Subject: Three-station leak tester for faucets

Hello,

We run leak testing as a service inside faucet and valve factories, and we build our test machines in our own workshop. We now need a three-station machine that tests a faucet dry with compressed air and then puts a leaking one under water, still under pressure, so that bubbles show the place. We plan 30 machines a year and aim for a build cost below 20,000 dollars each.

Parts weigh up to 3 kg. The first body is 196 mm long, 40 mm in diameter, and has two openings on top, up to 35 mm across and 140 mm apart, one on each flank and one at an end, the last three up to G3/4. Later bodies will have top openings 80 to 160 mm apart. Test pressure is 0.2 to 0.8 MPa, a drop of 2 mbar must be found, and a dry test may take 12 s. Closing each top opening takes 1,000 N, with a 150 mm stroke. Under water we want at least 80 mm over the highest opening. Plated faces must not be marked.

The machine stands in a bay 2.0 m wide, 1.35 m deep and 2.1 m high, with an aisle behind. Our hoist takes 500 kg, so that is the limit dry. The factories give us 220 V from a 10 A socket, air at 0.9 MPa through 10 mm tube, and a 32 mm drain pipe. The electrical rating is 240 W.

Each station has its own operator and works alone. The operator's hands must be out of danger while anything closes. If air or current fails, nothing may sink by more than 30 mm.

Our technicians travel with hand tools. Two of them should be able to exchange a worn lifting mechanism within a shift, without disturbing the other stations.

Regards,
Head of Equipment

## Design

**What one station has to hold**

Test air at 0.8 MPa in a 35 mm opening pushes back with 0.8 × π/4 × 35² = 770 N. A 40 mm cylinder at 0.6 MPa gives only 754 N, so its seal would lift. A 50 mm bore gives 1,178 N. Filling is allowed only above 0.55 MPa of clamp air, which still gives 1,080 N before friction.

The flank and end openings need at most 0.8 × π/4 × 26.5² = 441 N. Their cylinders keep the 50 mm bore all the same, so that all the clamps share one bolt pattern.

**Getting a clamped part under water**

| Choice | Option | Result at the brief's limits |
|---|---|---|
| What moves | Raise the tank | About 3,500 N of water through 350 mm, and all stations move together |
| | Lower only the fixture, presses fixed | Presses need 138 + 350 = 488 mm, and push on the lift with 2 × 1,178 N |
| | **Lower the whole clamping frame** | The lift carries only weight, about 430 N |
| Lift drive | Electric spindle | Three at once: 3 × 676 N × 0.2 m/s = 406 W, over the 240 W rating |
| | **Air cylinder** | Uses the factory's air |
| Frame | Welded steel | Needs a welding jig, and rusts under water at each scratch |
| | **Slotted aluminium profile** | Only sawn, drilled and tapped; the presses can slide |
| Hands | Guard door | Opens and closes in every 12 s test |
| | **Two-hand control** | Adds no movement |

The cost aim also favours profile: 90 frames a year need no casting pattern or die.

**A frame that keeps the press force to itself**

Each carriage is 375 mm wide. Stations stand 530 mm apart, which leaves 155 mm between carriages. Two 45 × 45 uprights carry the fixture deck below and a 45 × 90 arm above. The press force runs from arm through uprights to deck, so it never reaches the lift.

The frame is open at the front, and it springs. Both presses bend the uprights with 1,178 × (77.5 + 217.5) = 348 N·m, or 174 N·m each on average. Over 641 mm of free upright, with I = 152,000 mm⁴, that gives 174,000 × 641 / (70,000 × 152,000) = 0.010 rad, or 0.6°. The twist of the head beam adds to this, and has yet to be calculated. The pads meet the part after 138 mm, so 12 mm of the stroke remains for this spring and for the seals.

The press cylinders hang from saddles that slide along the arm. Their reaction pushes the saddle up against the arm, so the clamping levers only hold its place and carry the press's weight. The distance between presses can be set from 70 to 187 mm.

**A lift that neither jams nor drops**

Carriage, presses and part come to about 44 kg, an estimate, with the centre of mass taken as 200 mm ahead of the guide shafts. Two 25 mm shafts run in bushes 140 mm apart. Each bush takes 430 × 200 / 140 / 2 = 307 N. With friction of 0.2 at four bushes, the lift needs 430 + 246 = 676 N. A 40 mm bore would leave 12%; the 50 mm bore gives 1,178 N. Shaft bending is 43,000 / 1,527 = 28 MPa.

The cylinder hangs under its bracket with the rod upward. Rod and gland stay above the water, though the lower part of the body stands in it, so it is a corrosion-resistant type. A pilot-operated check valve in each port shuts the air in when pressure fails.

Bush blocks and lift bracket sit in three channels of one guide plate. The channels are cut in one set-up, and that sets the alignment. Four M8 screws hold the unit to an 8 mm plate behind the panel.

**Letting the part find its seals**

The part drops into two nests and a fork, 2.5 mm to the left and 1.5 mm forward of its clamped place, clear of the seals. Both plugs meet it before the presses do, shift it onto the fixed seals, and have it clamped after about 14 mm of travel. Dowels under the posts' feet carry the plug thrust into the acetal plate. The seals that touch the part are nitrile, to spare the plating, and snap into cups, so they are changed by hand.

**Wet tank, dry cabinet**

The tank is 15 mm polypropylene on five joists. Across a clear span of 370 mm the water bends its floor with only 1.7 MPa; pipe-grade PP-H bears 10 MPa for 50 years at 20 °C. Two dividers brace the long walls, and notches at their feet keep the water level. No fixing or cable hole passes through the walls: the rim is screwed to the panel from the cabinet. A standpipe sets the level at 480 mm.

The cabinet takes about 11.9 m² of 1.5 mm sheet, 140 kg. At 3 mm it would add another 140 kg to an estimated 400 to 440 kg and break the 500 kg limit. So the sheet stays thin, with tubes behind the panel where the lifts pull.

**Lines, valves and controls**

Nine 6 mm tubes and one switch cable leave the panel at each station in a free arch that follows the 350 mm lift. The submerged plug cylinders exhaust through their tubes to valves in the cabinet.

Without air, only seal friction would keep the press rods up. So each press cylinder has a pilot-operated check valve in its lower port. A tee ahead of the upper port's throttle opens it, and empties quickly when air or current fails. The air that is shut in has to be bled by hand before work on a press.

Each station has its own controller, screen, valve island and test block. The bought transmitter repeats to 1 mbar. Two start buttons 436 mm apart feed a two-hand relay. Stop buttons cut the valve supply and dump the clamp air. A 24 V, 240 W supply feeds the machine.

**Materials and processes at 30 machines a year**

| Pieces | Material | Process | What it asks of the shape |
|---|---|---|---|
| Base tubes, stiffeners | Steel S235 | Sawn, welded, powder coated | Square ends |
| Cabinet, doors, hatch | Steel DC01, 1.5 mm | Laser, brake, powder coated | Exposed edges ground by 0.3 mm |
| Tank | PP, 15 mm | Routed, welded | Flat pieces |
| Carriage frame | Aluminium 6063-T6 | Sawn, drilled or tapped, anodised | Standard slots |
| Guide plates | Aluminium 6061-T6 | Sawn, routed | Channels in one set-up |
| Blocks, saddles, posts | Aluminium 6061-T6 | Milled | Two set-ups for most |
| Guide shafts | Stainless 304 | Sawn, tapped, ground | Plain diameter, lead-ins |
| Plugs, press feet, nozzles | Stainless 303 | Turned | Round, with seal cups |
| Fixture plates, nests, forks | Acetal | Routed or milled | Steel inserts for the screws of the posts' feet |
| Seals | Nitrile | Moulded | Small undercuts |

Cylinders, valves, controls, corner brackets and bushes are bought.

**Assembly and repair**

Base and cabinet are welded and coated. The tank is welded, filled as a trial, and set on the base. Each lift is built and run on the bench, then screwed to the panel from the front. The carriage is hung on its shafts, then fixture and arm follow. Lines, duct lids, hatch and doors come last. To exchange a lift, the technicians first clamp two split collars, which come with the machine, round the guide shafts right above the upper bush blocks. Each carries 215 N of the raised carriage; with its two M6 screws at 5 kN each and friction of 0.1 it grips with about 2 kN. Then they take off that station's carriage, its lines and four screws. The rear doors open into the aisle.

**Check against the brief**

- Bay: met by the machine itself, still without its light curtains, 1,800 wide, 1,202 deep over the hinges, 1,905 high over the hatch screws. The mains cord runs straight from the header to the floor and stands 40 mm out to the right, of the 100 that the bay leaves there; hanging in a bow, it would reach about 270.
- Dry mass, 500 kg: to be tested; estimated at 400 to 440 kg.
- 1,000 N and 150 mm: the stroke is met, the force not surely. Friction usually takes about a tenth, which leaves 1,060 of 1,178 N at 0.6 MPa, but only 972 of 1,080 N at the lowest permitted clamp air: missed there. The pressure switch has to be set above 0.57 MPa, and the clamp air raised with it, by the friction that is to be tested.
- Top openings 80 to 160 mm apart: met for the presses, 70 to 187 mm. Other bodies may need their own nests and fork.
- First body, up to 3 kg: met; the fixture is laid out for it, and the lift figure includes 3 kg.
- 80 mm of water: met. The openings sink to 368 mm, 89 mm below even the 457 mm level that the water has with all carriages up.
- 0.2 to 0.8 MPa: covered by regulator range and clamp force; whether the pads seal at 0.8 MPa while the frame tilts them is to be tested.
- 2 mbar: to be tested. The transmitter's repeatability takes half of it, and at 0.8 MPa air that cools by 2 / 9,013 × 293 = 0.07 K drops as much. Settling time and temperature compensation have to be worked out first.
- 12 s: to be tested. Clamping and release take about 2.1 s, which leaves 9.9 s for air.
- Plating unmarked: to be tested.
- 220 V, 240 W, air and drain connections: met, with a 10 A plug, a 10 mm inlet and a 32 mm drain socket. The listed 24 V loads come to 145 W, which leaves 95 W for sensors and losses.
- Sinking under 30 mm: to be tested. The carriages are estimated at 20 mm. A press rod with ram and pad rests with 7.4 N on 1,762 mm² of shut-in air. Even if that air is only at room pressure, it gives way by 4% of at most 150 mm, which is 6 mm. How far a press runs on when air or current fails on its way down is to be tested.
- Operator's hands: missed in part. The operator's own are held at two buttons, and the stopping time is to be tested; a neighbour's can still reach in, as long as the screens and light curtains named below are missing. The start buttons also need shrouds: they are 436 mm apart, and ISO 13851 asks for 550 mm where distance alone is to keep one arm's hand and elbow from working both.
- Separate stations: met in normal work; a stop button halts all three.
- Lift exchanged in a shift: to be tested; its lower holding valve has to be bled under water. That would let a raised carriage sink towards the technician's arm, so the two collars on the guide shafts carry it first. Without disturbing the other stations: missed in part. They stay assembled, but stand still while air and mains are locked off, since the machine has one shut-off for each. Each station needs its own lockable shut-offs for clamp air, test air and 24 V; its lines come off at lift and carriage, outside the cabinet. Where the shut-offs sit, clear of the mains, and how the lines reach them has to be worked out.
- Build cost: not costed. Profile, air drives, one bore for all cylinders and the absence of casting and stamping tools serve it, but 20,000 dollars isn't shown: parts and workshop hours, with the devices still missing, have to be added up before release.

Weak spots: the frame's spring, 0.6° plus the head beam's twist, bends the unguided rams, so their M10 studs need a set torque of 25 N·m. Whether studs and rod bearings last under this bending must be calculated; if not, the rams need guides. Two-hand control doesn't protect a second person. Each station needs fixed screens at its sides and a light curtain in front that stops all of that station's movements, with the start and reset buttons moved outside it. Its distance follows from the stopping time, so whether curtain and buttons fit into the 148 mm that the bay leaves in front is to be tested; it adds cost and a few watts. The screens have to be worked out so that they leave the arches of the lines free. Plug and lift cylinders work in water. The part is loaded at 683 mm, which is low for a standing operator. This stays open: the bay leaves 195 mm of height for a plinth, and whether the operators stand or sit is to be asked of the buyer.

The stations' own shut-offs, the screens and the light curtains with their moved, shrouded buttons are not in the model that follows, nor are the two loose collars. All must be in before release.

design.py (build123d, millimetres) builds the pieces and their assembly, and ends with product, the parts list, where each made piece names the folder of its shop programs. Its other words: bodies: what moves as one, the first standing still; joins: how the copies of a body hold; joints: a tree, each at 0 in the pose drawn; stops: copies that meet at the end of a range; cables: drawn only; order: each copy with the way it comes from, and how far; show: about six seconds of the product at work; carries: the load of its use; yearly: how many are made in a year; spec: the ratings, loads, sizes and flows of such a product; drives: what moves each axis; tools: tool points with their payload. Part 1 of 4:

FILE: design.py
"""Three-station air and immersion leak tester for faucets."""

import math
from contextlib import contextmanager

from build123d import *


LEFT, RIGHT, FRONT, BACK, DOWN, UP = (Vector(*v) for v in ((-1, 0, 0), (1, 0, 0), (0, -1, 0), (0, 1, 0), (0, 0, -1), (0, 0, 1)))
LOW, HIGH = (Align.CENTER, Align.CENTER, Align.MIN), (Align.CENTER, Align.CENTER, Align.MAX)
SIDES = (-1, 1)
THREAD_PITCH = {4: 0.7, 5: 0.8, 6: 1, 8: 1.25, 10: 1.5, 12: 1.75, 14: 2, 16: 2}  # ISO 261, coarse
TAP_DRILL = {4: 3.3, 5: 4.2, 8: 6.8, 10: 8.5, 12: 10.2, 14: 12}
TAP_RUNOUT = 4  # a blind hole is drilled so much deeper than its thread
G18, G18_PITCH, G18_DRILL = 9.73, 0.907, 8.8  # ISO 228, G1/8
G14, G14_PITCH, G14_DRILL = 13.16, 1.337, 11.8  # ISO 228, G1/4
M8_CLEAR, M8_BORE, M8_SINK = 9, 14, 8.5  # clearance hole and counterbore for ISO 4762
M4_CLEAR, M10_CLEAR = 4.5, 11
TAPPING_PILOT = 3.3  # for sheet metal screws 4.2
WASHER_T, WASHER_BORE = 1.6, 17  # ISO 7089 M8, and its counterbore in plastics
DOWEL_D, DOWEL_L = 8, 24  # ISO 2338, in reamed holes
DEBURR = 0.3  # cut edges that a hand meets are broken so far before they are coated

# The machine. The face of the blue panel is y = 0.
WIDTH, HEIGHT = 1800, 1900
STATION_PITCH = 530
STATIONS = (-STATION_PITCH, 0, STATION_PITCH)

# Base frame
TUBE, TUBE_WALL, TUBE_RADIUS = 40, 2, 4
BASE_Z = 50  # underside
BASE_TOP = BASE_Z + TUBE
BASE_FRONT = -582
TANK_BEARER = 1680
TANK_JOISTS = (-820, -410, 0, 410, 820)
FOOT_PLATE, FOOT_PLATE_T, FOOT_HOLE = 80, 6, 17
FOOT_PLATE_Z = BASE_Z + TUBE_RADIUS

# Cabinet and header, of sheet steel
SHEET, BEND_R = 1.5, 2
CABINET_DEPTH = 470
INNER = WIDTH / 2 - SHEET  # half the width between the sides
HEADER_FRONT, HEADER_Z, HEADER_LIP = -390, 1630, 20
SOFFIT_Z = 1670
RECESS_Y, RECESS_Z = -290, 1695  # the soffit steps up, and leaves a finger's room over the carriages
PANEL_Z = 300  # seam between the floor's upstand and the panel
SILL_Z, LINTEL_Z = 170, 1820
POST_W, POST_D, POST_L, POST_Y = 60, 20, 1800, CABINET_DEPTH - SHEET  # door posts, inside sill and lintel
STIFFENER_W, STIFFENER_D, STIFFENER_X = 20, 40, 185
BACKING_T, BACKING_Z, BACKING_H = 8, 540, 180
DOOR_GAP, DOOR_W, DOOR_H, DOOR_D = 8, 876, 1690, 17.5
DOOR_CORNER = 4.5  # the flanges end so far from the corners
DOOR_SWING = 270  # a door folds back flat against the side
DOOR_Z, DOOR_Y = (SILL_Z + LINTEL_Z) / 2, CABINET_DEPTH + 1 + DOOR_D
VENT_L, VENT_W, VENT_ROWS, VENT_COLUMNS, VENT_PITCH, VENT_Z = 80, 5, 4, 3, (100, 14), 700
LOCK_X, LOCK_HOLE, LOCK_FLATS = 58, 19.2, 16.2
HINGE_X, HINGE_Y, HINGE_Z = 894, DOOR_Y + 7, 600
INLET_X, INLET_Z, INLET_HOLE = -790, 130, 20.2
SHUTOFF_X, SHUTOFF_Z = -690, 122  # the lockable air valve in the sill
WEEP_XS, WEEP_D = (-440, 440), 8  # drain holes in the floor
GLAND_X, GLAND_Y, GLAND_HOLE = 865, -320, 20.2
EARTH_Z, DOOR_EARTH_X, DOOR_EARTH_Z = 1665, 770, 1330
HATCH_X, HATCH_Y, HATCH_W, HATCH_LAP = 850, -230, 240, 20  # the opening over screens, gauges and regulators
HATCH_SCREWS = [(x, HATCH_Y + s * (HATCH_W + HATCH_LAP) / 2) for x in (-840, -420, 0, 420, 840) for s in SIDES]

# What the header and the panel carry
DISPLAY_Z = 1738
SCREENS = (-548, 0, 548)
SCREEN_W, SCREEN_H, SCREEN_CUT = 172, 132, (156, 116)
GAUGES, GAUGE_D, GAUGE_HOLE = (-272, 272), 85, 64
KNOBS, KNOB_HOLE = (-745, 745), 30.5
LIGHT_L, LIGHT_Y = 1380, -335
LIGHT_SCREW_X, LIGHT_ENTRY_X, LIGHT_ENTRY_HOLE = 705, 660, 16
COLUMNS = (-818, -272, 272, 818)  # a column of lamps left of each station, and the main controls
GREEN_Z, RED_Z, BUZZER_Z, GROMMET_Z = 1261, 1122, 985, 697
CONTROL_HOLE = 22.3  # IEC 60947-5-1, size 22
GROMMET_HOLE, GROMMET_RING, GROMMET_GRIP = 32, 11, 8
LIFT_GROMMET_X, LIFT_GROMMET_Z, LIFT_GROMMET_ROOM = 70, 624, 46
LEDGE_GROMMET_X, LEDGE_GROMMET_Z = 878, 420

# Tank, of polypropylene sheet
PP = 15
RIM_Z, RIM_FRONT, FASCIA_H = 540, -700, 95
WALL_TOP = RIM_Z - PP
OPENING_X, OPENING_FRONT, OPENING_BACK = 812, -575, -32  # leaves a finger's room of 25 round the carriages
TANK_X, TANK_FRONT, SKIRT_Z = 858, -600, 55
BASIN_X, BASIN_FRONT, BASIN_Z = TANK_X - PP, TANK_FRONT + PP, BASE_TOP + PP
DIVIDERS, DIVIDER_TOP = (-272, 272), 510
LIMBER_D = 60  # a notch that lets water run under the dividers
WASTE_X, WASTE_Y, WASTE_HOLE = -765, -380, 50.2
WATER_Z = 480  # with all three carriages down; it stands 23 lower when they are up
RIM_SCREWS = [(x, 0, PP / 2) for x in (-150, -50, 50, 150)]  # blind, from the cabinet; near the middle, so that the plastic can expand
RIM_PILOT = 26
TROUGH_W, TROUGH_H, TROUGH_WALL, TROUGH_Z = 25, 33, 2, 447  # for the buttons' leads, behind the fascias
FRONT_TROUGH, SIDE_TROUGH = (-790, 850), (-645, -90)  # from and to
BUTTON_Y, BUTTON_GROUPS = -632, (-582, 0, 582)
START_X, STOP_X, RESET_X = 218, -135, 135  # within a group
BUTTON_WEB, BUTTON_POCKET = 4, 44
BUTTON_XS = [g + x for g in BUTTON_GROUPS for x in (-START_X, STOP_X, RESET_X, START_X)]

# Slotted profile 45 x 45 and 45 x 90, slot 10
P = 45
SLOT, LIP, SLOT_W, SLOT_DEPTH, SLOT_FLOOR = 10.2, 4.5, 20.2, 13.5, 14
PROFILE_R, PROFILE_WALL, PROFILE_CORE = 3, 2.2, TAP_DRILL[12]
CORE_THREAD, KEY_HOLE = 32, 9  # for a central bolt and its key

# Carriage; x counts from the station's middle
FRAME_X = 165
CROSSBAR_L = 2 * FRAME_X - P
BEAM_L = 2 * FRAME_X + P
FRAME_FRONT = -190
FRAME_Y, FRAME_BACK = FRAME_FRONT + P / 2, FRAME_FRONT + P
RAIL_Z, RAIL_L = 533, 355
DECK_Z = RAIL_Z + P
FRONT_BAR_Y = -502.5
MID_BAR_Z, REAR_BEAM_Z, HEAD_BEAM_Z, TOP_BAR_Z = 985, 1160, 1309, 1619  # undersides
UPRIGHT_L = TOP_BAR_Z + P - RAIL_Z
WORK_X = 32  # arm, presses and front plug lie in this plane
ARM_BACK, ARM_L = -165, 510
ARM_Z = HEAD_BEAM_Z - P
CAP_T = 4
CAP_PEG_L, DIAMOND_W, DIAMOND_H, DIAMOND_LAND = 8, 7, 9.8, 2  # an end cap's pegs
BRACKET_WALL = 6
TIES = ((-1, 1034), (-1, 855), (-1, 712), (1, 885), (1, 712))  # side and height
CROSSBAR_TIE_X = 81
ARCH_TIE_Z, ARCH_Z = 850, 1015
LOOP_X, LOOP_TIE_Z = -45, 1190
CLIP_W, CLIP_BAND, CLIP_TAB, ARCH_CLIP_D, LOOP_CLIP_D = 20, 3.2, 2.5, 24, 18  # P-clips
SENSOR_BOX_D, SENSOR_BOX_H, SENSOR_BOX_GRIP, SENSOR_BOX_Z = 22, 50, 14, 1117  # behind the left upright

# Lift
LIFT_STROKE, LIFT_Y, LIFT_FACE_Z = 350, -80, 690
BOLT_SQUARE = 46.5  # ISO 15552 and ISO 21287, bore 50
GUIDE_W, GUIDE_H, GUIDE_T, GUIDE_Z = 334, 160, 20, 544  # one plate carries bush blocks and lift bracket
GUIDE_SEAT, GUIDE_PLAY, GUIDE_GRIP, GUIDE_MOUNT_X = 3, 0.06, 8, 85  # its channels, and its screws
SEAT_Y = GUIDE_SEAT - GUIDE_T  # the channels' floor
LIFT_BRACKET_T, LIFT_BRACKET_LEG, LIFT_BRACKET_W, LIFT_BRACKET_L, LIFT_BRACKET_H = 12, 25, 70, 97, 57
LIFT_SCREW_X, LIFT_SCREW_DROPS, COLLAR_HOLE = 20, (0, 32), 40.5
SHAFT_X, SHAFT_D, SHAFT_PLAY, SHAFT_Z, SHAFT_L, SHAFT_THREAD = 137, 25, 0.04, 535, 735, 20
SHAFT_LEAD = (0.45, 1.7)  # ground at both ends
BUSH_BORE = 25.06  # E10, once it is pressed in
BUSH_SEAT, BUSH_BLOCK_W, BUSH_BLOCK_H, BUSH_SCREW_X = 28, 44, 30, 11
FLANGE_SEAT, FLANGE_T, KEEPER_Y, KEEPER_THREAD = 35.5, 1.5, 23.5, 11  # a washer keeps the bush's sunk flange in
BUSH_BLOCK_ZS = (558, 690)  # middles
M8_DEPTH = 16  # blind threads in aluminium
YOKE_L, YOKE_W, YOKE_T, YOKE_SCREW_X, COUPLING_HOLE = 330, 87, 15, 112, 17
YOKE_Z, REAR_BEAM_Y = REAR_BEAM_Z - YOKE_T, FRAME_BACK + P / 2
SHAFT_BLOCK_W, SHAFT_BLOCK_H, SHAFT_BLOCK_SEAT, SHAFT_BLOCK_SCREW_X, SHAFT_BLOCK_GRIP = 70, 35, 20, 22, 25

# Presses
PRESS_STROKE = 150
PRESS_YS = {"rear": -245, "front": -385}
SADDLE_W, SADDLE_L, SADDLE_H, SADDLE_FLOOR, SADDLE_PLAY = 140, 70, 58, 15, 0.2
SADDLE_Z = ARM_Z - SADDLE_PLAY - SADDLE_FLOOR
SADDLE_LEVER_Z = SADDLE_FLOOR + SADDLE_PLAY + P / 2
KEYWAY_DEPTH = 2.5  # in the cheeks, for the sliding nuts' tongues
SADDLE_TRAVEL = {"rear": 22, "front": -25}  # outward, to stop screws that keep the feet clear of the posts
RAM_D, RAM_L = 30, 174
RAM_THREAD, RAM_STUD_L = 19, 30  # M10 in both ends; a steel stud, tightened to 25 N m, joins it to its piston rod
STUD_L = 14  # of an M10 stud, in a rod or a ram
RELIEF_W, RELIEF_D, EDGE_BREAK = 3, 7.8, 0.5
PRESS_FOOT_D, PRESS_FOOT_T, PAD_T = 44, 12, 4
CUP_WALL, CUP_DEPTH, BEAD, BEAD_W = 3, 4, 0.5, 1.5  # each seal snaps into a cup with a groove
SEAL_LEAD = 1.5  # chamfer of pads and plug seals

# Fixture
PLATE_W, PLATE_L, PLATE_T = 265, 380, 35
PLATE_Y, PLATE_TOP = FRAME_BACK - PLATE_L / 2, DECK_Z + PLATE_T
PLATE_SCREW_X, PLATE_GRIP, PLATE_THREAD = 105, 24, 22
PLATE_SLOT_W, PLATE_SLOT_L, PLATE_SLOT_Y = 18, 70, -484
PLATE_WAY, PLATE_WAY_D = (-112, -203), 18  # the front plug's lines go down the slot, and come up here
INSERT_D, INSERT_L, INSERT_THREAD = 14, 18, 21  # steel threads for the holders' screws
PAYLOAD = 3  # kg, a faucet
# The fixture suits a faucet body 196 long, with a mouth 20 to the left of its axis and one 35 to the right.
PART_D, PART_TOP, PART_BOSS = 40, 35, 26.5  # its diameter, its upper mouths over its axis, and the G3/4 boss on its right
LOAD_SHIFT = (2.5, 1.5)  # it drops in so far to the left and front of where it is clamped, clear of every seal
PLUG_Z = 683
SIDE_Y = PRESS_YS["rear"]
SIDE_STROKE, FRONT_STROKE = 25, 50
FOOT_T, POST_T, POST_SCREW_Y = 15, 16, 11
FOOT_DOWEL, PLATE_DOWEL = 10, 15  # depths of the holes for the dowel that takes a holder's thrust
POST_Z = PLATE_TOP + FOOT_T
# A holder is a foot and a post. Its origin lies under the post's outer face, and its x points at the part.
CYLINDER_FOOT = dict(width=100, inner=32, outer=32, screw=(20, 41))
FOOT_NOTCH = 18  # under the cylinder's port
STOP_FOOT = dict(width=72, inner=28, outer=24, screw=(18, 28))
CYLINDER_POST_W, STOP_POST_W, ROD_HOLE = 68, 42, 24
SIDE_POST_H, FRONT_POST_H, STOP_POST_H = 97, 117, 82
HOLDERS = {"side": ((-67, SIDE_Y), RIGHT, CYLINDER_FOOT), "front": ((WORK_X, -450), BACK, CYLINDER_FOOT), "right": ((106, SIDE_Y), LEFT, STOP_FOOT), "rear": ((WORK_X, -171), FRONT, STOP_FOOT)}
PLUG_D, PLUG_T, PLUG_NECK, SIDE_PLUG_L, FRONT_PLUG_L, SEAL_T = 32, 12, 20, 54, 26, 4  # closes G1/2 and G3/4 mouths
NOZZLE_D, NOZZLE_T, NOZZLE_BORE, NOZZLE_THREAD = 56, 11, 3, 6
SEAL_BLOCK_T, SEAL_BLOCK_BORE, SEAL_BLOCK_FACE, SEAL_BLOCK_LEAD = 14, 15, 34, 4
NOSE_D, NOSE_L = 8, 4  # the seal block's nose, and its seat in the nozzle
NOSE_BEAD, NOSE_LEAD, NOSE_LAND = 0.4, 1.5, 0.5  # a bead round the nose is squeezed in the seat, and seals the test air
NEST_X, NEST_YS = WORK_X - LOAD_SHIFT[0], (-295, -365)
NEST_W, NEST_T, NEST_H, NEST_PLAY, NEST_FLARE, NEST_GRIP, NEST_SCREW_X = 66, 25, 82, 6, 6, 14, 12
FORK_Y, FORK_XS, FORK_WALL = SIDE_Y - LOAD_SHIFT[1], (6, 62), 9
FORK_W, FORK_H, FORK_PLAY, FORK_FLARE, FORK_SCREW = 60, 87, 3.5, 11, (20, 15)

# Inside the cabinet
MOUNT_T, MOUNT_W = 5, 390
MOUNT_Y = SHEET + STIFFENER_D + MOUNT_T  # face of the mounting plates
MOUNTS = {"air": (300, 580), "station": (760, 1280), "power": (1380, 1620)}  # lower and upper edge
MOUNT_EDGE = 15
DIN_L, DIN_SCREW_X, PLC_RAIL_X, PLC_Z, POWER_Z = 300, 140, 25, 1200, 1500
STATION_UNITS = {"Controller": -20, "Two-hand relay": 120}
POWER_UNITS = {"Terminal block": -94, "Safety relay": 9, "Power supply": 84, "Breaker": 131}
ISLAND_X, ISLAND_Z, ISLAND_SCREW_X = -50, 900, 73
TEST_X, TEST_Z = 120, 925
TEST_L, TEST_W, TEST_H, TEST_SCREW = 80, 44, 38, (32, 15)
TEST_VALVE_X, TEST_CHAMBER_Z, TEST_INLET_Z, TEST_OUTLET_Z, TEST_GALLERY, TEST_WAY = 14, 23, 10, 26, 5, 4
VALVE_BORE, VALVE_BORE_Z = 8, 14  # for the O-ring on a valve's nose
VALVE_SEAT, VALVE_LIFT = 1.6, 1.6  # 8 bar presses on the seat with 1.6 N
G18_DEPTH, G14_DEPTH, PORT_RUNOUT = 7.5, 9, 2.5
AIR_UNITS = {"Air filter": (-110, 430, 42), "Dump valve": (60, 430, 47), "Clamp manifold": (-80, 540, 58), "Test manifold": (90, 540, 58)}  # x, z, and the screws to each side
# Slotted wiring ducts: width, depth, from and to along x, screws, openings in the walls (along, side), and slots in the floor (along, across, length, width)
DUCT_WALL, DUCT_SLOT, DUCT_PITCH, DUCT_OPENING = 2, 10, 20, 70
UPPER_DUCT_Z, SIDE_DUCT_X, CROSS_DUCT_Z, RISER_Z, HEADER_DUCT_Y = 1330, -165, 1080, 1505, -150
WALL_DUCT_X, MAINS_DUCT_Z, LEDGE_DUCT_Z = 765, 1240, 210
DUCTS = {
    "Main": (80, 80, -334, 195, (-STIFFENER_X, STIFFENER_X), [(-170, s) for s in SIDES], [(-273, 0, 66, 36)]),
    "Side": (60, 80, 740, 1287, (830, 1210), [(CROSS_DUCT_Z, 1)], [(z, -STIFFENER_X - SIDE_DUCT_X, 14, 10) for z in (775, 1265)]),
    "Short": (60, 80, -132, 175, (-110, 100), [], []),
    "Wall": (60, 120, 0, 440, (), [], []),
    "Header": (60, 80, -800, 800, (), [(-STIFFENER_X, 1)], []),
}
MOUNT_TAPS = {
    "station": [(PLC_RAIL_X + s * DIN_SCREW_X, PLC_Z) for s in SIDES] + [(ISLAND_X + s * ISLAND_SCREW_X, ISLAND_Z) for s in SIDES] + [(TEST_X + s * TEST_SCREW[0], TEST_Z - s * TEST_SCREW[1]) for s in SIDES]
    + [(SIDE_DUCT_X, z) for z in DUCTS["Side"][4]] + [(x, CROSS_DUCT_Z) for x in DUCTS["Short"][4]],
    "power": [(s * DIN_SCREW_X, POWER_Z) for s in SIDES],
    "air": [(x + s * screw_x, z) for x, z, screw_x in AIR_UNITS.values() for s in SIDES],
}
MOUNT_SCREW_ZS = {kind: (low + MOUNT_EDGE, high - MOUNT_EDGE) for kind, (low, high) in MOUNTS.items()}

# Bought cylinders, bore 50
COMPACT_E, COMPACT_DEAD, COMPACT_PORT, COMPACT_ROD, COMPACT_WH, COMPACT_SINK = 65.5, 45, 8.2, 16, 8, 2
ISO_E, ISO_CAP, ISO_BODY, ISO_COLLAR, ISO_COLLAR_H, ISO_ROD, ISO_WH, ISO_STUD = 65, 33, 106 + LIFT_STROKE, 40, 26.8, 20, 37, 32
COUPLING_Z = LIFT_FACE_Z + ISO_WH + LIFT_STROKE
ELBOW_H, ELBOW_REACH, PILOT_H, FITTING_H = 14, 21, 27, 19
TEE_L = 20  # of the pilot tee, under the elbow in a press's upper port
HOLDING_D, HOLDING_H, HOLDING_PILOT_H = 20, 36, 29  # the check valves in the lift cylinder's ports
HOLDING_INLET = (ELBOW_REACH, 0, ELBOW_H)
SOCKET_DEPTH = 8  # of a tube or cable in a bought unit
FORCE_AT_6_BAR, FORCE_AT_8_BAR = 1178, 1570
SWITCH_INSET = 20  # of a reed switch from the end of the lift's stroke
HOME_SWITCH, PLUG_TRAVEL = 22, 14  # a compact cylinder's piston at rest, and a plug's way to the part
PAD_Z = SADDLE_Z - COMPACT_DEAD - PRESS_STROKE - COMPACT_WH - RAM_L - PRESS_FOOT_T - PAD_T
PRESS_TRAVEL = round(PAD_Z - PLUG_Z - PART_TOP)  # leaves 12 of the stroke for the spring of frame and seals


# ---------------------------------------------------------------- features


def facing(point, normal, x=None):
    """The place at point whose z is normal."""
    return Location(Plane(Vector(*point), x_dir=x or (RIGHT if abs(normal.X) < 0.5 else BACK), z_dir=normal))


def outline(points, plane=Plane.XY):
    """A sketch through corners (u, v), or (u, v, radius) where they are round."""
    with BuildSketch(plane) as sketch:
        Polygon(*[p[:2] for p in points], align=None)
        for radius in {p[2] for p in points if len(p) > 2}:
            fillet([v for v in sketch.vertices() if any(p[2:] == (radius,) and math.dist(p[:2], (v.X, v.Y)) < 1e-6 for p in points)], radius)
    return sketch.sketch


def block(xs, ys, zs, mode=Mode.ADD):
    with Locations((sum(xs) / 2, sum(ys) / 2, sum(zs) / 2)):
        Box(*(abs(b - a) for a, b in (xs, ys, zs)), mode=mode)


def boss(d, z0, z1, mode=Mode.ADD):
    with Locations((0, 0, (z0 + z1) / 2)):
        Cylinder(d / 2, abs(z1 - z0), mode=mode)


def hexagon(flats, z0, z1, mode=Mode.ADD):
    with BuildSketch(Plane.XY.offset(z0)) as sketch:
        RegularPolygon(flats / 2, 6, major_radius=False)
    extrude(sketch.sketch, amount=z1 - z0, mode=mode)


def holes(points, d, depth, face=UP):
    """Holes that start at points on the face that looks that way."""
    with Locations(*[facing(p, face) for p in points]):
        Cylinder(d / 2, depth, align=HIGH, mode=Mode.SUBTRACT)


def tapped(points, d, depth, face=UP):
    holes(points, d, depth, face)
    holes(points, TAP_DRILL[d], depth + TAP_RUNOUT, face)


def edges_at(edges, axis, level):
    return edges.filter_by_position(axis, level - 0.01, level + 0.01)


def square(pitch):
    return [(a * pitch / 2, b * pitch / 2) for a in SIDES for b in SIDES]


def turned(points):
    """A solid of revolution about z through (diameter, z)."""
    with BuildPart() as part:
        revolve(outline([(d / 2, z) for d, z in points], Plane.XZ), Axis.Z)
    return part.part


def slab(xs, ys, zs):
    with BuildPart() as part:
        block(xs, ys, zs)
    return part.part


# ---------------------------------------------------------------- base and cabinet


def box_tube(w, h, length, pilots=()):
    with BuildPart() as tube:
        with BuildSketch():
            RectangleRounded(w, h, TUBE_RADIUS)
            RectangleRounded(w - 2 * TUBE_WALL, h - 2 * TUBE_WALL, TUBE_RADIUS - TUBE_WALL, mode=Mode.SUBTRACT)
        extrude(amount=length)
        if pilots:
            holes([(x, h / 2, z) for x, z in pilots], TAPPING_PILOT, 2 * TUBE_WALL, BACK)
    return tube.part


TANK_JOIST_L, CABINET_JOIST_L = -BASE_FRONT - TUBE, CABINET_DEPTH - 2 * TUBE
STIFFENER_Z = BASE_TOP + SHEET + BEND_R
STIFFENER_L = RECESS_Z - STIFFENER_Z
STIFFENER_PILOTS = sorted((0, z - STIFFENER_Z) for zs in (*MOUNT_SCREW_ZS.values(), (GROMMET_Z, UPPER_DUCT_Z)) for z in zs)
HINGE_POST_X = INNER - POST_W / 2


def make_tank_bearer():
    return box_tube(TUBE, TUBE, TANK_BEARER)


def make_tank_joist():
    return box_tube(TUBE, TUBE, TANK_JOIST_L)


def make_cabinet_bearer():
    """Its ends lie open in the machine's sides."""
    with BuildPart() as bearer:
        add(box_tube(TUBE, TUBE, WIDTH))
        chamfer(bearer.edges().filter_by(Plane.XY), DEBURR)
    return bearer.part


def make_cabinet_joist():
    return box_tube(TUBE, TUBE, CABINET_JOIST_L)


def make_stiffener():
    return box_tube(STIFFENER_W, STIFFENER_D, STIFFENER_L, STIFFENER_PILOTS)


def make_door_post():
    return box_tube(POST_W, POST_D, POST_L)


def make_foot_plate():
    with BuildPart() as plate:
        Box(FOOT_PLATE, FOOT_PLATE, FOOT_PLATE_T, align=LOW)
        holes([(0, 0, FOOT_PLATE_T)], FOOT_HOLE, FOOT_PLATE_T)
    return plate.part


def make_cabinet_floor():
    outer, low, top = BEND_R + SHEET, BASE_TOP, BASE_TOP + SHEET
    with BuildPart() as floor:
        section = [(0, PANEL_Z), (0, low, outer), (CABINET_DEPTH, low, outer), (CABINET_DEPTH, SILL_Z), (CABINET_DEPTH - SHEET, SILL_Z), (CABINET_DEPTH - SHEET, top, BEND_R), (SHEET, top, BEND_R), (SHEET, PANEL_Z)]
        extrude(outline(section, Plane.YZ), amount=INNER, both=True)
        chamfer(floor.edges().filter_by(Plane.YZ) + edges_at(floor.edges().filter_by(Axis.X), Axis.Z, SILL_Z), DEBURR)
        holes([(INLET_X, CABINET_DEPTH, INLET_Z)], INLET_HOLE, SHEET, BACK)
        holes([(SHUTOFF_X, CABINET_DEPTH, SHUTOFF_Z)], KNOB_HOLE, SHEET, BACK)
        holes([(x, CABINET_DEPTH / 2, top) for x in WEEP_XS], WEEP_D, SHEET)
    return floor.part


GUIDE_MOUNTS = [(s * GUIDE_MOUNT_X, z) for z in BUSH_BLOCK_ZS for s in SIDES]


def make_panel():
    with BuildPart() as panel:
        block((-INNER, INNER), (0, SHEET), (PANEL_Z, RECESS_Z))
        holes([(x, 0, z) for x in COLUMNS for z in (GREEN_Z, RED_Z, BUZZER_Z)], CONTROL_HOLE, SHEET, FRONT)
        holes([(x, 0, GROMMET_Z) for x in COLUMNS] + [(x + LIFT_GROMMET_X, 0, LIFT_GROMMET_Z) for x in STATIONS] + [(LEDGE_GROMMET_X, 0, LEDGE_GROMMET_Z)], GROMMET_HOLE, SHEET, FRONT)
        holes([(s + x, 0, z) for s in STATIONS for x, z in GUIDE_MOUNTS], M8_CLEAR, SHEET, FRONT)
        holes([(x, 0, WALL_TOP + z) for x, _, z in RIM_SCREWS], M4_CLEAR, SHEET, FRONT)
    return panel.part


def make_backing_plate():
    half = STIFFENER_X - STIFFENER_W / 2
    with BuildPart() as plate:
        block((-half, half), (0, BACKING_T), (BACKING_Z, BACKING_Z + BACKING_H))
        holes([(x, 0, z) for x, z in GUIDE_MOUNTS], 8, BACKING_T, FRONT)  # M8
        holes([(LIFT_GROMMET_X, 0, LIFT_GROMMET_Z)], LIFT_GROMMET_ROOM, BACKING_T, FRONT)
    return plate.part


def make_soffit():
    r, front = BEND_R + SHEET, HEADER_FRONT + SHEET
    with BuildPart() as soffit:
        below = [(front, SOFFIT_Z), (RECESS_Y, SOFFIT_Z, r), (RECESS_Y, RECESS_Z, BEND_R), (SHEET, RECESS_Z)]
        above = [(SHEET, RECESS_Z + SHEET), (RECESS_Y - SHEET, RECESS_Z + SHEET, r), (RECESS_Y - SHEET, SOFFIT_Z + SHEET, BEND_R), (front, SOFFIT_Z + SHEET)]
        extrude(outline(below + above, Plane.YZ), amount=INNER, both=True)
        holes([(GLAND_X, GLAND_Y, SOFFIT_Z)], GLAND_HOLE, SHEET, DOWN)
        holes([(s * LIGHT_SCREW_X, LIGHT_Y, SOFFIT_Z) for s in SIDES], TAPPING_PILOT, SHEET, DOWN)
        holes([(LIGHT_ENTRY_X, LIGHT_Y, SOFFIT_Z)], LIGHT_ENTRY_HOLE, SHEET, DOWN)
    return soffit.part


def make_cabinet_side():
    r = BEND_R + SHEET
    with BuildPart() as side:
        section = [(0, BASE_TOP), (POST_Y, BASE_TOP), (POST_Y, HEIGHT, r), (HEADER_FRONT, HEIGHT, r), (HEADER_FRONT, HEADER_Z, r), (0, HEADER_Z, r)]
        extrude(outline(section, Plane.YZ), amount=SHEET / 2, both=True)
        chamfer(side.edges().filter_by(Plane.YZ), DEBURR)  # on both faces, so that it suits left and right
    return side.part


def make_hood():
    r, front, back = BEND_R + SHEET, HEADER_FRONT, CABINET_DEPTH
    with BuildPart() as hood:
        outside = [(back, LINTEL_Z), (back, HEIGHT, r), (front, HEIGHT, r), (front, HEADER_Z, r), (front + HEADER_LIP, HEADER_Z)]
        inside = [(front + HEADER_LIP, HEADER_Z + SHEET), (front + SHEET, HEADER_Z + SHEET, BEND_R), (front + SHEET, HEIGHT - SHEET, BEND_R), (back - SHEET, HEIGHT - SHEET, BEND_R), (back - SHEET, LINTEL_Z)]
        extrude(outline(outside + inside, Plane.YZ), amount=INNER, both=True)
        long_edges = hood.edges().filter_by(Axis.X)
        chamfer(hood.edges().filter_by(Plane.YZ) + edges_at(long_edges, Axis.Z, LINTEL_Z) + edges_at(long_edges, Axis.Y, front + HEADER_LIP), DEBURR)
        with Locations(*[(x, front, DISPLAY_Z) for x in SCREENS]):
            Box(SCREEN_CUT[0], 2 * SHEET, SCREEN_CUT[1], mode=Mode.SUBTRACT)
        holes([(x, front, DISPLAY_Z) for x in GAUGES], GAUGE_HOLE, SHEET, FRONT)
        holes([(x, front, DISPLAY_Z) for x in KNOBS], KNOB_HOLE, SHEET, FRONT)
        with BuildSketch(Plane.XY.offset(HEIGHT)):
            with Locations((0, HATCH_Y)):
                RectangleRounded(2 * HATCH_X, HATCH_W, HATCH_LAP / 2)
        extrude(amount=-SHEET, mode=Mode.SUBTRACT)
        holes([(x, y, HEIGHT) for x, y in HATCH_SCREWS], TAPPING_PILOT, SHEET)
    return hood.part


def make_hatch():
    with BuildPart() as hatch:
        with BuildSketch():
            with Locations((0, HATCH_Y)):
                RectangleRounded(2 * (HATCH_X + HATCH_LAP), HATCH_W + 2 * HATCH_LAP, HATCH_LAP / 2)
        extrude(amount=SHEET)
        chamfer(hatch.edges().filter_by(Plane.XY), DEBURR)
        holes([(x, y, SHEET) for x, y in HATCH_SCREWS], M4_CLEAR, SHEET)
    return hatch.part


def make_door():
    """A pan with its outer face on z = 0; x counts from the cabinet's middle."""
    r, near, far, half = BEND_R + SHEET, DOOR_GAP, DOOR_GAP + DOOR_W, DOOR_H / 2
    pan = lambda a, b: [(a, -DOOR_D), (a + SHEET, -DOOR_D), (a + SHEET, -SHEET, BEND_R), (b - SHEET, -SHEET, BEND_R), (b - SHEET, -DOOR_D), (b, -DOOR_D), (b, 0, r), (a, 0, r)]
    with BuildPart() as door:
        extrude(outline(pan(near, far), Plane.XZ), amount=half - DOOR_CORNER, both=True)
        extrude(outline(pan(-half, half), Plane.YZ.offset((near + far) / 2)), amount=DOOR_W / 2 - DOOR_CORNER, both=True)
        chamfer(edges_at(door.edges(), Axis.Z, -DOOR_D), DEBURR)
        with BuildSketch():
            with Locations((LOCK_X, 0)):
                Circle(LOCK_HOLE / 2)
                Rectangle(LOCK_HOLE + 1, LOCK_FLATS, mode=Mode.INTERSECT)
            with Locations(*[((near + far) / 2, s * VENT_Z) for s in SIDES]):
                with GridLocations(*VENT_PITCH, VENT_COLUMNS, VENT_ROWS):
                    SlotOverall(VENT_L, VENT_W)
        extrude(amount=-SHEET, mode=Mode.SUBTRACT)
        vents = [wire for wire in door.faces().sort_by(Axis.Z)[-1].inner_wires() if wire.length > 2 * VENT_L]
        chamfer([edge for vent in vents for edge in vent.edges()], DEBURR)
    return door.part


def mounting_plate(kind):
    with BuildPart() as plate:
        block((-MOUNT_W / 2, MOUNT_W / 2), (-MOUNT_T, 0), MOUNTS[kind])
        holes([(s * STIFFENER_X, 0, z) for s in SIDES for z in MOUNT_SCREW_ZS[kind]], M4_CLEAR, MOUNT_T, BACK)
        holes([(x, 0, z) for x, z in MOUNT_TAPS[kind]], 4, MOUNT_T, BACK)  # M4
    return plate.part


def make_station_plate():
    return mounting_plate("station")


def make_power_plate():
    return mounting_plate("power")


def make_air_plate():
    return mounting_plate("air")


# Cross holes of the test block, each from a G1/8 port: mouth, face, diameter and depth
TEST_PASSAGES = [
    ((-TEST_L / 2, 0, TEST_INLET_Z), LEFT, TEST_GALLERY, TEST_L / 2 - TEST_VALVE_X),  # inlet, under the fill valve's nose
    ((TEST_L / 2, 0, TEST_OUTLET_Z), RIGHT, TEST_GALLERY, TEST_L / 2 + TEST_VALVE_X - 4),  # outlet, through both valves' chambers
    ((0, -TEST_W / 2, TEST_OUTLET_Z), FRONT, TEST_WAY, TEST_W / 2),  # sensor
    ((TEST_VALVE_X, TEST_W / 2, TEST_INLET_Z), BACK, TEST_GALLERY, TEST_W / 2),  # exhaust, under the vent valve's nose
]


def make_test_block():
    """It has no seats: each valve brings its own, and seals with an O-ring in the bore under its chamber."""
    valves = [(s * TEST_VALVE_X, 0, TEST_H) for s in SIDES]
    with BuildPart() as test:
        Box(TEST_L, TEST_W, TEST_H, align=LOW)
        holes(valves, G14, G14_DEPTH)
        holes(valves, G14_DRILL, TEST_H - TEST_CHAMBER_Z)
        with Locations(*[(x, y, TEST_CHAMBER_Z) for x, y, _ in valves]):
            CounterSinkHole(VALVE_BORE / 2, G14_DRILL / 2, TEST_CHAMBER_Z - VALVE_BORE_Z, counter_sink_angle=118)  # H7
        holes(valves, TEST_WAY, TEST_H - TEST_INLET_Z)
        for mouth, face, d, depth in TEST_PASSAGES:
            holes([mouth], d, depth, face)
            holes([mouth], G18, G18_DEPTH, face)
            holes([mouth], G18_DRILL, G18_DEPTH + PORT_RUNOUT, face)
        holes([(s * TEST_SCREW[0], s * TEST_SCREW[1], TEST_H) for s in SIDES], M4_CLEAR, TEST_H)
    return test.part


# ---------------------------------------------------------------- tank


def make_tank_floor():
    with BuildPart() as floor:
        block((-BASIN_X, BASIN_X), (BASIN_FRONT, -PP), (0, PP))
        holes([(WASTE_X, WASTE_Y, PP)], WASTE_HOLE, PP)
    return floor.part


def make_tank_front():
    return slab((-TANK_X, TANK_X), (SKIRT_Z, WALL_TOP), (0, PP))


def make_tank_back():
    return slab((-BASIN_X, BASIN_X), (BASE_TOP, WALL_TOP), (0, PP))


def make_tank_side():
    return slab((BASIN_FRONT, 0), (SKIRT_Z, WALL_TOP), (-PP / 2, PP / 2))


def make_divider():
    with BuildPart() as divider:
        block((BASIN_FRONT, -PP), (BASIN_Z, DIVIDER_TOP), (-PP / 2, PP / 2))
        holes([(WASTE_Y, BASIN_Z, PP / 2)], LIMBER_D, PP)
    return divider.part


def make_ledge():
    with BuildPart() as ledge:
        block((-WIDTH / 2, WIDTH / 2), (RIM_FRONT, OPENING_FRONT), (0, PP))
        holes([(x, BUTTON_Y, 0) for x in BUTTON_XS], CONTROL_HOLE, PP, DOWN)
        holes([(x, BUTTON_Y, 0) for x in BUTTON_XS], BUTTON_POCKET, PP - BUTTON_WEB, DOWN)
    return ledge.part


def make_side_rim():
    return slab((0, WIDTH / 2 - OPENING_X), (OPENING_FRONT, OPENING_BACK), (0, PP))


def make_back_rim():
    with BuildPart() as rim:
        block((-WIDTH / 2, WIDTH / 2), (OPENING_BACK, 0), (0, PP))
        holes(RIM_SCREWS, TAPPING_PILOT, RIM_PILOT, BACK)
    return rim.part


def make_front_fascia():
    return slab((-WIDTH / 2, WIDTH / 2), (RIM_Z - FASCIA_H, WALL_TOP), (0, PP))


def make_side_fascia():
    return slab((RIM_FRONT + PP, 0), (RIM_Z - FASCIA_H, WALL_TOP), (-PP / 2, PP / 2))


TROUGH_HALF = [(TROUGH_W / 2, 0), (TROUGH_W / 2, TROUGH_H), (TROUGH_W / 2 - TROUGH_WALL, TROUGH_H), (TROUGH_W / 2 - TROUGH_WALL, TROUGH_WALL)]
TROUGH_SECTION = TROUGH_HALF + [(-x, y) for x, y in TROUGH_HALF[::-1]]
TROUGH_X, TROUGH_Y = WIDTH / 2 - PP - TROUGH_W / 2, RIM_FRONT + PP + TROUGH_W / 2


def trough(start, end):
    with BuildPart() as channel:
        extrude(outline(TROUGH_SECTION), amount=end - start)
    return channel.part


def make_front_trough():
    return trough(*FRONT_TROUGH)


def make_side_trough():
    return trough(*SIDE_TROUGH)


# ---------------------------------------------------------------- lift and carriage

SLOT_SHOULDER = SLOT_DEPTH - (SLOT_W - SLOT_FLOOR) / 2


def profile_section(cells):
    """Corners of the outline, hollows, and middles of the core holes, for one or two cells side by side."""
    centres = [(k - (cells - 1) / 2) * P for k in range(cells)]
    half = [(SLOT / 2, 0), (SLOT / 2, LIP), (SLOT_W / 2, LIP), (SLOT_W / 2, SLOT_SHOULDER), (SLOT_FLOOR / 2, SLOT_DEPTH)]
    slot = [(-u, d) for u, d in half] + half[::-1]
    x, y = cells * P / 2, P / 2
    corners = [(-x, -y, PROFILE_R), *[(c + u, d - y) for c in centres for u, d in slot], (x, -y, PROFILE_R), *[(x - d, u) for u, d in slot],
               (x, y, PROFILE_R), *[(c - u, y - d) for c in centres[::-1] for u, d in slot], (-x, y, PROFILE_R), *[(d - x, -u) for u, d in slot]]
    near, far = PROFILE_WALL, (P - SLOT_W) / 2 - PROFILE_WALL
    hollows = [[(a * (x - u), b * (y - v)) for u, v in ((near, near), (far, near), (far, far), (near, far))] for a in SIDES for b in SIDES]
    if cells == 2:
        flank = [(far, near - y), (far, -SLOT_W / 2), (SLOT_DEPTH, -SLOT_FLOOR / 2), (SLOT_DEPTH, SLOT_FLOOR / 2), (far, SLOT_W / 2), (far, y - near)]
        hollows.append(flank + [(-u, -v) for u, v in flank])
    return corners, hollows, centres


def profile(cells, length):
    corners, hollows, centres = profile_section(cells)
    with BuildPart() as bar:
        with BuildSketch():
            add(outline(corners))
            for hollow in hollows:
                add(outline(hollow), mode=Mode.SUBTRACT)
            with Locations(*[(c, 0) for c in centres]):
                Circle(PROFILE_CORE / 2, mode=Mode.SUBTRACT)
        extrude(amount=length)
    return bar.part


FRONT_BAR_ALONG = FRAME_FRONT - FRONT_BAR_Y
BEAM_SCREWS = [(s * P / 2, BEAM_L / 2 + t * FRAME_X) for s in SIDES for t in SIDES]
BEAM_SPOT = 8  # depth of the opening for a screw's head


def side_member(length, bar_at):
    """The head of a base bar's central bolt lies in the slot at -x; the key reaches it from +x."""
    with BuildPart() as bar:
        add(profile(1, length))
        holes([(P / 2, 0, bar_at)], KEY_HOLE, P, RIGHT)
    return bar.part


def make_upright():
    return side_member(UPRIGHT_L, P / 2)


def make_rail():
    return side_member(RAIL_L, FRONT_BAR_ALONG)


def make_crossbar():
    return profile(1, CROSSBAR_L)


def make_base_bar():
    with BuildPart() as bar:
        add(profile(1, CROSSBAR_L))
        holes([(0, 0, 0)], 12, CORE_THREAD, DOWN)  # M12
        holes([(0, 0, CROSSBAR_L)], 12, CORE_THREAD, UP)
    return bar.part


def make_beam():
    with BuildPart() as bar:
        add(profile(2, BEAM_L))
        chamfer(bar.edges().filter_by(Plane.XY), DEBURR)  # both ends lie open
        holes([(x, P / 2, z) for x, z in BEAM_SCREWS], M8_CLEAR, P, BACK)
        holes([(x, P / 2, z) for x, z in BEAM_SCREWS], M8_BORE, BEAM_SPOT, BACK)
    return bar.part


def make_arm():
    return profile(2, ARM_L)


BRACKET_SCREWS = [(s * LIFT_SCREW_X, LIFT_FACE_Z - drop) for drop in LIFT_SCREW_DROPS for s in SIDES]
GUIDE_SCREWS = [(s * SHAFT_X + t * BUSH_SCREW_X, z) for z in BUSH_BLOCK_ZS for s in SIDES for t in SIDES] + BRACKET_SCREWS
GUIDE_CHANNELS = [(x, w + GUIDE_PLAY) for x, w in ((-SHAFT_X, BUSH_BLOCK_W), (0, LIFT_BRACKET_W), (SHAFT_X, BUSH_BLOCK_W))]


def make_guide_plate():
    """Three channels, cut in one set-up, hold the bush blocks and the lift bracket in line. The panel is y = 0."""
    heights = (GUIDE_Z, GUIDE_Z + GUIDE_H)
    with BuildPart() as plate:
        block((-GUIDE_W / 2, GUIDE_W / 2), (-GUIDE_T, 0), heights)
        for x, width in GUIDE_CHANNELS:
            block((x - width / 2, x + width / 2), (-GUIDE_T, SEAT_Y), heights, Mode.SUBTRACT)
        holes([(x, 0, z) for x, z in GUIDE_SCREWS + GUIDE_MOUNTS], M8_CLEAR, GUIDE_T, BACK)
        holes([(x, 0, z) for x, z in GUIDE_SCREWS], M8_BORE, -SEAT_Y - GUIDE_GRIP, BACK)
        holes([(LIFT_GROMMET_X, 0, LIFT_GROMMET_Z)], LIFT_GROMMET_ROOM, GUIDE_T, BACK)
    return plate.part


BRACKET_TAPS = [(x, SEAT_Y, z - LIFT_FACE_Z) for x, z in BRACKET_SCREWS]
BRACKET_BOLTS = [(x, LIFT_Y + y, 0) for x, y in square(BOLT_SQUARE)]


def make_lift_bracket():
    """The cylinder's face lies against z = 0; that face and the back are milled square in one set-up."""
    t, front, leg, low = LIFT_BRACKET_T, SEAT_Y - LIFT_BRACKET_L, SEAT_Y - LIFT_BRACKET_LEG, LIFT_BRACKET_T - LIFT_BRACKET_H
    with BuildPart() as bracket:
        extrude(outline([(SEAT_Y, low), (SEAT_Y, t), (front, t), (front, 0), (leg, 0), (leg, low)], Plane.YZ), amount=LIFT_BRACKET_W / 2, both=True)
        holes([(0, LIFT_Y, 0)], COLLAR_HOLE, t, DOWN)
        holes(BRACKET_BOLTS, M8_CLEAR, t, DOWN)
        tapped(BRACKET_TAPS, 8, M8_DEPTH, BACK)
    return bracket.part


BUSH_BLOCK_TAPS = [(s * BUSH_SCREW_X, SEAT_Y - LIFT_Y, -BUSH_BLOCK_H / 2) for s in SIDES]


def make_bush_block():
    half = BUSH_BLOCK_W / 2
    with BuildPart() as housing:
        block((-half, half), (0, SEAT_Y - LIFT_Y), (-BUSH_BLOCK_H, 0))
        boss(BUSH_BLOCK_W, -BUSH_BLOCK_H, 0)
        holes([(0, 0, 0)], FLANGE_SEAT, FLANGE_T)
        with Locations((0, 0, -FLANGE_T)):
            CounterSinkHole(BUSH_SEAT / 2, BUSH_SEAT / 2 + EDGE_BREAK, counter_sink_angle=90)  # H7
        tapped([(0, KEEPER_Y, 0)], 8, KEEPER_THREAD)
        tapped(BUSH_BLOCK_TAPS, 8, M8_DEPTH, BACK)
    return housing.part


def make_guide_shaft():
    d, (side, run_in) = SHAFT_D - SHAFT_PLAY, SHAFT_LEAD
    with BuildPart() as shaft:
        add(turned([(0, 0), (d - 2 * side, 0), (d, run_in), (d, SHAFT_L - run_in), (d - 2 * side, SHAFT_L), (0, SHAFT_L)]))
        tapped([(0, 0, SHAFT_L)], 10, SHAFT_THREAD)
    return shaft.part


BEAM_SLOT_Y = REAR_BEAM_Y - LIFT_Y  # the rear beam's slot, from the shafts
YOKE_FRONT = FRAME_BACK - LIFT_Y


def make_yoke():
    with BuildPart() as yoke:
        block((-YOKE_L / 2, YOKE_L / 2), (YOKE_FRONT, YOKE_FRONT + YOKE_W), (0, YOKE_T))
        holes([(s * SHAFT_X, 0, YOKE_T) for s in SIDES], SHAFT_D, YOKE_T)  # H7
        holes([(0, 0, YOKE_T)], COUPLING_HOLE, YOKE_T)
        holes([(s * YOKE_SCREW_X, BEAM_SLOT_Y, YOKE_T) for s in SIDES], M8_CLEAR, YOKE_T)
    return yoke.part


SHAFT_BLOCK_SCREWS = [(s * SHAFT_BLOCK_SCREW_X, BEAM_SLOT_Y, SHAFT_BLOCK_H) for s in SIDES]


def make_shaft_block():
    with BuildPart() as cap:
        block((-SHAFT_BLOCK_W / 2, SHAFT_BLOCK_W / 2), (YOKE_FRONT, YOKE_FRONT + YOKE_W), (0, SHAFT_BLOCK_H))
        fillet(cap.edges().filter_by(Axis.Z).group_by(Axis.Y)[-1], 15)
        holes([(0, 0, 0)], SHAFT_D, SHAFT_BLOCK_SEAT, DOWN)  # H7
        holes([(0, 0, 0)], M10_CLEAR, SHAFT_BLOCK_H, DOWN)
        holes(SHAFT_BLOCK_SCREWS, M8_CLEAR, SHAFT_BLOCK_H)
        holes(SHAFT_BLOCK_SCREWS, M8_BORE, SHAFT_BLOCK_H - SHAFT_BLOCK_GRIP)
    return cap.part


# ---------------------------------------------------------------- presses and fixture

SADDLE_GAP = 2 * (P + SADDLE_PLAY)
SADDLE_SCREWS = [(x, y, SADDLE_FLOOR) for x, y in square(BOLT_SQUARE)]


def make_saddle():
    with BuildPart() as saddle:
        Box(SADDLE_W, SADDLE_L, SADDLE_H, align=LOW)
        block((-SADDLE_GAP / 2, SADDLE_GAP / 2), (-SADDLE_L, SADDLE_L), (SADDLE_FLOOR, SADDLE_H), Mode.SUBTRACT)
        with Locations((0, 0, SADDLE_LEVER_Z)):
            Box(SADDLE_GAP + 2 * KEYWAY_DEPTH, SADDLE_L, SLOT, mode=Mode.SUBTRACT)
        holes(SADDLE_SCREWS, M8_CLEAR, SADDLE_FLOOR)
        holes(SADDLE_SCREWS, M8_BORE, M8_SINK)
        holes([(SADDLE_W / 2, 0, SADDLE_LEVER_Z)], M8_CLEAR, SADDLE_W, RIGHT)
    return saddle.part


def studded(steps, stud=STUD_L):
    """The profile of a turned piece: an M10 stud below z = 0, with its relief, and steps (diameter, up to z) above."""
    e = EDGE_BREAK
    points, z = [(0, -stud), (8, -stud), (10, 1 - stud), (10, -RELIEF_W), (RELIEF_D, -RELIEF_W), (RELIEF_D, 0)], 0
    for d, top in steps:
        points += [(d - 2 * e, z), (d, z + e), (d, top)]
        z = top
    return points[:-1] + [(d, z - e), (d - 2 * e, z), (0, z)]


PRESS_FOOT_STEPS = [(PRESS_FOOT_D, PRESS_FOOT_T)]
SIDE_PLUG_STEPS = [(PLUG_NECK, SIDE_PLUG_L - PLUG_T), (PLUG_D, SIDE_PLUG_L)]
FRONT_PLUG_STEPS = [(PLUG_NECK, FRONT_PLUG_L - PLUG_T), (PLUG_D, FRONT_PLUG_L)]
NOZZLE_STEPS = [(NOZZLE_D, NOZZLE_T)]
NOZZLE_STUD = POST_T + 1
# Each is set with thread locker, and tightened by a radial hole for a pin spanner: its mouth, diameter and depth
RAM_SPANNER = ([(RAM_D / 2, 0, 30)], 6, 12)
PRESS_FOOT_SPANNER = ([(PRESS_FOOT_D / 2, 0, (PRESS_FOOT_T - CUP_DEPTH) / 2)], 4, 8)
PLUG_SPANNER = ([(PLUG_NECK / 2, 0, 7)], 5, 8)
NOZZLE_SPANNER = ([(NOZZLE_D / 2, 0, (NOZZLE_T - CUP_DEPTH) / 2)], 3, 8)


def tip(steps, spanner, stud=STUD_L):
    with BuildPart() as part:
        add(turned(studded(steps, stud)))
        holes(*spanner, RIGHT)
    return part.part


def make_ram():
    with BuildPart() as ram:
        boss(RAM_D, 0, RAM_L)
        chamfer(ram.edges().filter_by(GeomType.CIRCLE), EDGE_BREAK)
        for z, face in ((0, DOWN), (RAM_L, UP)):
            tapped([(0, 0, z)], 10, RAM_THREAD, face)
        holes(*RAM_SPANNER, RIGHT)
    return ram.part

def cupped(steps, spanner, stud=STUD_L):
    """A tip whose end is the cup for a seal."""
    d, top = steps[-1]
    with BuildPart() as part:
        add(tip(steps, spanner, stud))
        boss(d - 2 * CUP_WALL, top - CUP_DEPTH, top, Mode.SUBTRACT)
        boss(d - 2 * (CUP_WALL - BEAD), top - CUP_DEPTH, top - CUP_DEPTH + BEAD_W, Mode.SUBTRACT)
    return part.part


def make_press_foot():
    return cupped(PRESS_FOOT_STEPS, PRESS_FOOT_SPANNER)


def make_side_plug():
    return cupped(SIDE_PLUG_STEPS, PLUG_SPANNER)


def make_front_plug():
    return cupped(FRONT_PLUG_STEPS, PLUG_SPANNER)


def make_air_nozzle():
    with BuildPart() as nozzle:
        add(cupped(NOZZLE_STEPS, NOZZLE_SPANNER, NOZZLE_STUD))
        holes([(0, 0, NOZZLE_T - CUP_DEPTH)], NOSE_D, NOSE_L)
        boss(NOZZLE_BORE, -NOZZLE_STUD, NOZZLE_T, Mode.SUBTRACT)
        tapped([(0, 0, -NOZZLE_STUD)], 5, NOZZLE_THREAD, DOWN)
    return nozzle.part


def seal_profile(d, t, face, lead):
    """From the bead round to the face, for the cup of a tip of that diameter, whose rim is z = 0. The seal is pushed in and prised out by hand."""
    shank, head, bead = d - 2 * CUP_WALL, d - 2 * EDGE_BREAK, BEAD_W - CUP_DEPTH
    return [(shank, -CUP_DEPTH), (shank + 2 * BEAD, BEAD - CUP_DEPTH), (shank + 2 * BEAD, bead), (shank, bead), (shank, 0), (head, 0), (head, t - lead), (face, t)]


def flat_seal(d, t):
    return turned([(0, -CUP_DEPTH), *seal_profile(d, t, d - 2 * (EDGE_BREAK + SEAL_LEAD), SEAL_LEAD), (0, t)])


def make_pad():
    """90 Shore A; 1178 N on a 35 mm mouth squeezes it by about 1 mm, 13%."""
    return flat_seal(PRESS_FOOT_D, PAD_T)


def make_plug_seal():
    """90 Shore A; 1178 N on a G1/2 mouth squeezes it by about 1.5 mm, 19%."""
    return flat_seal(PLUG_D, SEAL_T)


def make_seal_block():
    """90 Shore A; 1178 N on a G3/4 mouth squeezes it by about 2 mm, 11%. Its cone leads the part's mouth past its edge."""
    end, floor = -CUP_DEPTH - NOSE_L, SEAL_BLOCK_T / 2
    bead, crest = NOSE_D + 2 * NOSE_BEAD, end + NOSE_LEAD
    nose = [(NOZZLE_BORE, end), (NOSE_D - 2 * EDGE_BREAK, end), (bead, crest), (bead, crest + NOSE_LAND), (NOSE_D, crest + NOSE_LAND + NOSE_BEAD), (NOSE_D, -CUP_DEPTH)]
    return turned(nose + seal_profile(NOZZLE_D, SEAL_BLOCK_T, SEAL_BLOCK_FACE, SEAL_BLOCK_LEAD) + [(SEAL_BLOCK_BORE, SEAL_BLOCK_T), (SEAL_BLOCK_BORE, floor), (NOZZLE_BORE, floor)])


def foot_screws(foot):
    return [(foot["screw"][0], s * foot["screw"][1], FOOT_T) for s in SIDES]


def foot_dowel(foot):
    return [(foot["screw"][0], 0, 0)]


def under_holders(pattern):
    return [(x + way.X * u - way.Y * v, y + way.Y * u + way.X * v, PLATE_T) for (x, y), way, foot in HOLDERS.values() for u, v, _ in pattern(foot)]


NEST_SCREWS = [(s * NEST_SCREW_X, 0, NEST_H) for s in SIDES]
POST_SCREWS = [(POST_T / 2, s * POST_SCREW_Y, 0) for s in SIDES]
PLATE_SCREWS = [(s * PLATE_SCREW_X, y, PLATE_T) for y in (FRONT_BAR_Y, FRAME_Y) for s in SIDES]
NEST_BOTTOM = PLUG_Z - PLATE_TOP - PART_D / 2
FORK_SCREWS = [(FORK_SCREW[0], s * FORK_SCREW[1], NEST_BOTTOM) for s in SIDES]
PLATE_TAPS = [(NEST_X + u, y, PLATE_T) for y in NEST_YS for u, _, _ in NEST_SCREWS] + [(x, FORK_Y + v, PLATE_T) for x, v, _ in FORK_SCREWS]
PLATE_INSERTS = under_holders(foot_screws)
PLATE_DOWELS = under_holders(foot_dowel)


def make_fixture_plate():
    with BuildPart() as plate:
        with BuildSketch():
            with Locations((0, PLATE_Y)):
                RectangleRounded(PLATE_W, PLATE_L, 5)
            with Locations((WORK_X, PLATE_SLOT_Y)):
                SlotOverall(PLATE_SLOT_L, PLATE_SLOT_W, rotation=90, mode=Mode.SUBTRACT)
            with Locations(PLATE_WAY):
                Circle(PLATE_WAY_D / 2, mode=Mode.SUBTRACT)
        extrude(amount=PLATE_T)
        holes(PLATE_SCREWS, M8_CLEAR, PLATE_T)
        holes(PLATE_SCREWS, WASHER_BORE, PLATE_T - PLATE_GRIP)
        tapped(PLATE_TAPS, 8, PLATE_THREAD)
        tapped(PLATE_INSERTS, INSERT_D, INSERT_THREAD)
        holes(PLATE_DOWELS, DOWEL_D, PLATE_DOWEL)  # H7
    return plate.part


def holder_foot(foot):
    with BuildPart() as part:
        block((-foot["outer"], foot["inner"]), (-foot["width"] / 2, foot["width"] / 2), (0, FOOT_T))
        fillet(part.edges().filter_by(Axis.Z), 3)
        holes(foot_screws(foot), M8_CLEAR, FOOT_T)
        holes(POST_SCREWS, M8_CLEAR, FOOT_T, DOWN)
        holes(POST_SCREWS, M8_BORE, M8_SINK, DOWN)
        holes(foot_dowel(foot), DOWEL_D, FOOT_DOWEL, DOWN)  # H7
    return part.part


def make_cylinder_foot():
    with BuildPart() as foot:
        add(holder_foot(CYLINDER_FOOT))
        with BuildSketch():
            SlotCenterPoint((-CYLINDER_FOOT["outer"], 0), (-COMPACT_PORT, 0), FOOT_NOTCH)
        extrude(amount=FOOT_T, mode=Mode.SUBTRACT)
    return foot.part


def make_stop_foot():
    return holder_foot(STOP_FOOT)


POST_AXIS = PLUG_Z - POST_Z
POST_BOLTS = [(POST_T, y, POST_AXIS + z) for y, z in square(BOLT_SQUARE)]


def holder_post(width, height, corner):
    with BuildPart() as post:
        block((0, POST_T), (-width / 2, width / 2), (0, height))
        fillet(post.edges().filter_by(Axis.X).group_by(Axis.Z)[-1], corner)
        tapped(POST_SCREWS, 8, M8_DEPTH, DOWN)
    return post.part


def cylinder_post(height):
    with BuildPart() as post:
        add(holder_post(CYLINDER_POST_W, height, 4))
        holes([(POST_T, 0, POST_AXIS)], ROD_HOLE, POST_T, RIGHT)
        holes(POST_BOLTS, M8_CLEAR, POST_T, RIGHT)
        holes(POST_BOLTS, M8_BORE, M8_SINK, RIGHT)
    return post.part


def make_side_post():
    return cylinder_post(SIDE_POST_H)


def make_front_post():
    return cylinder_post(FRONT_POST_H)
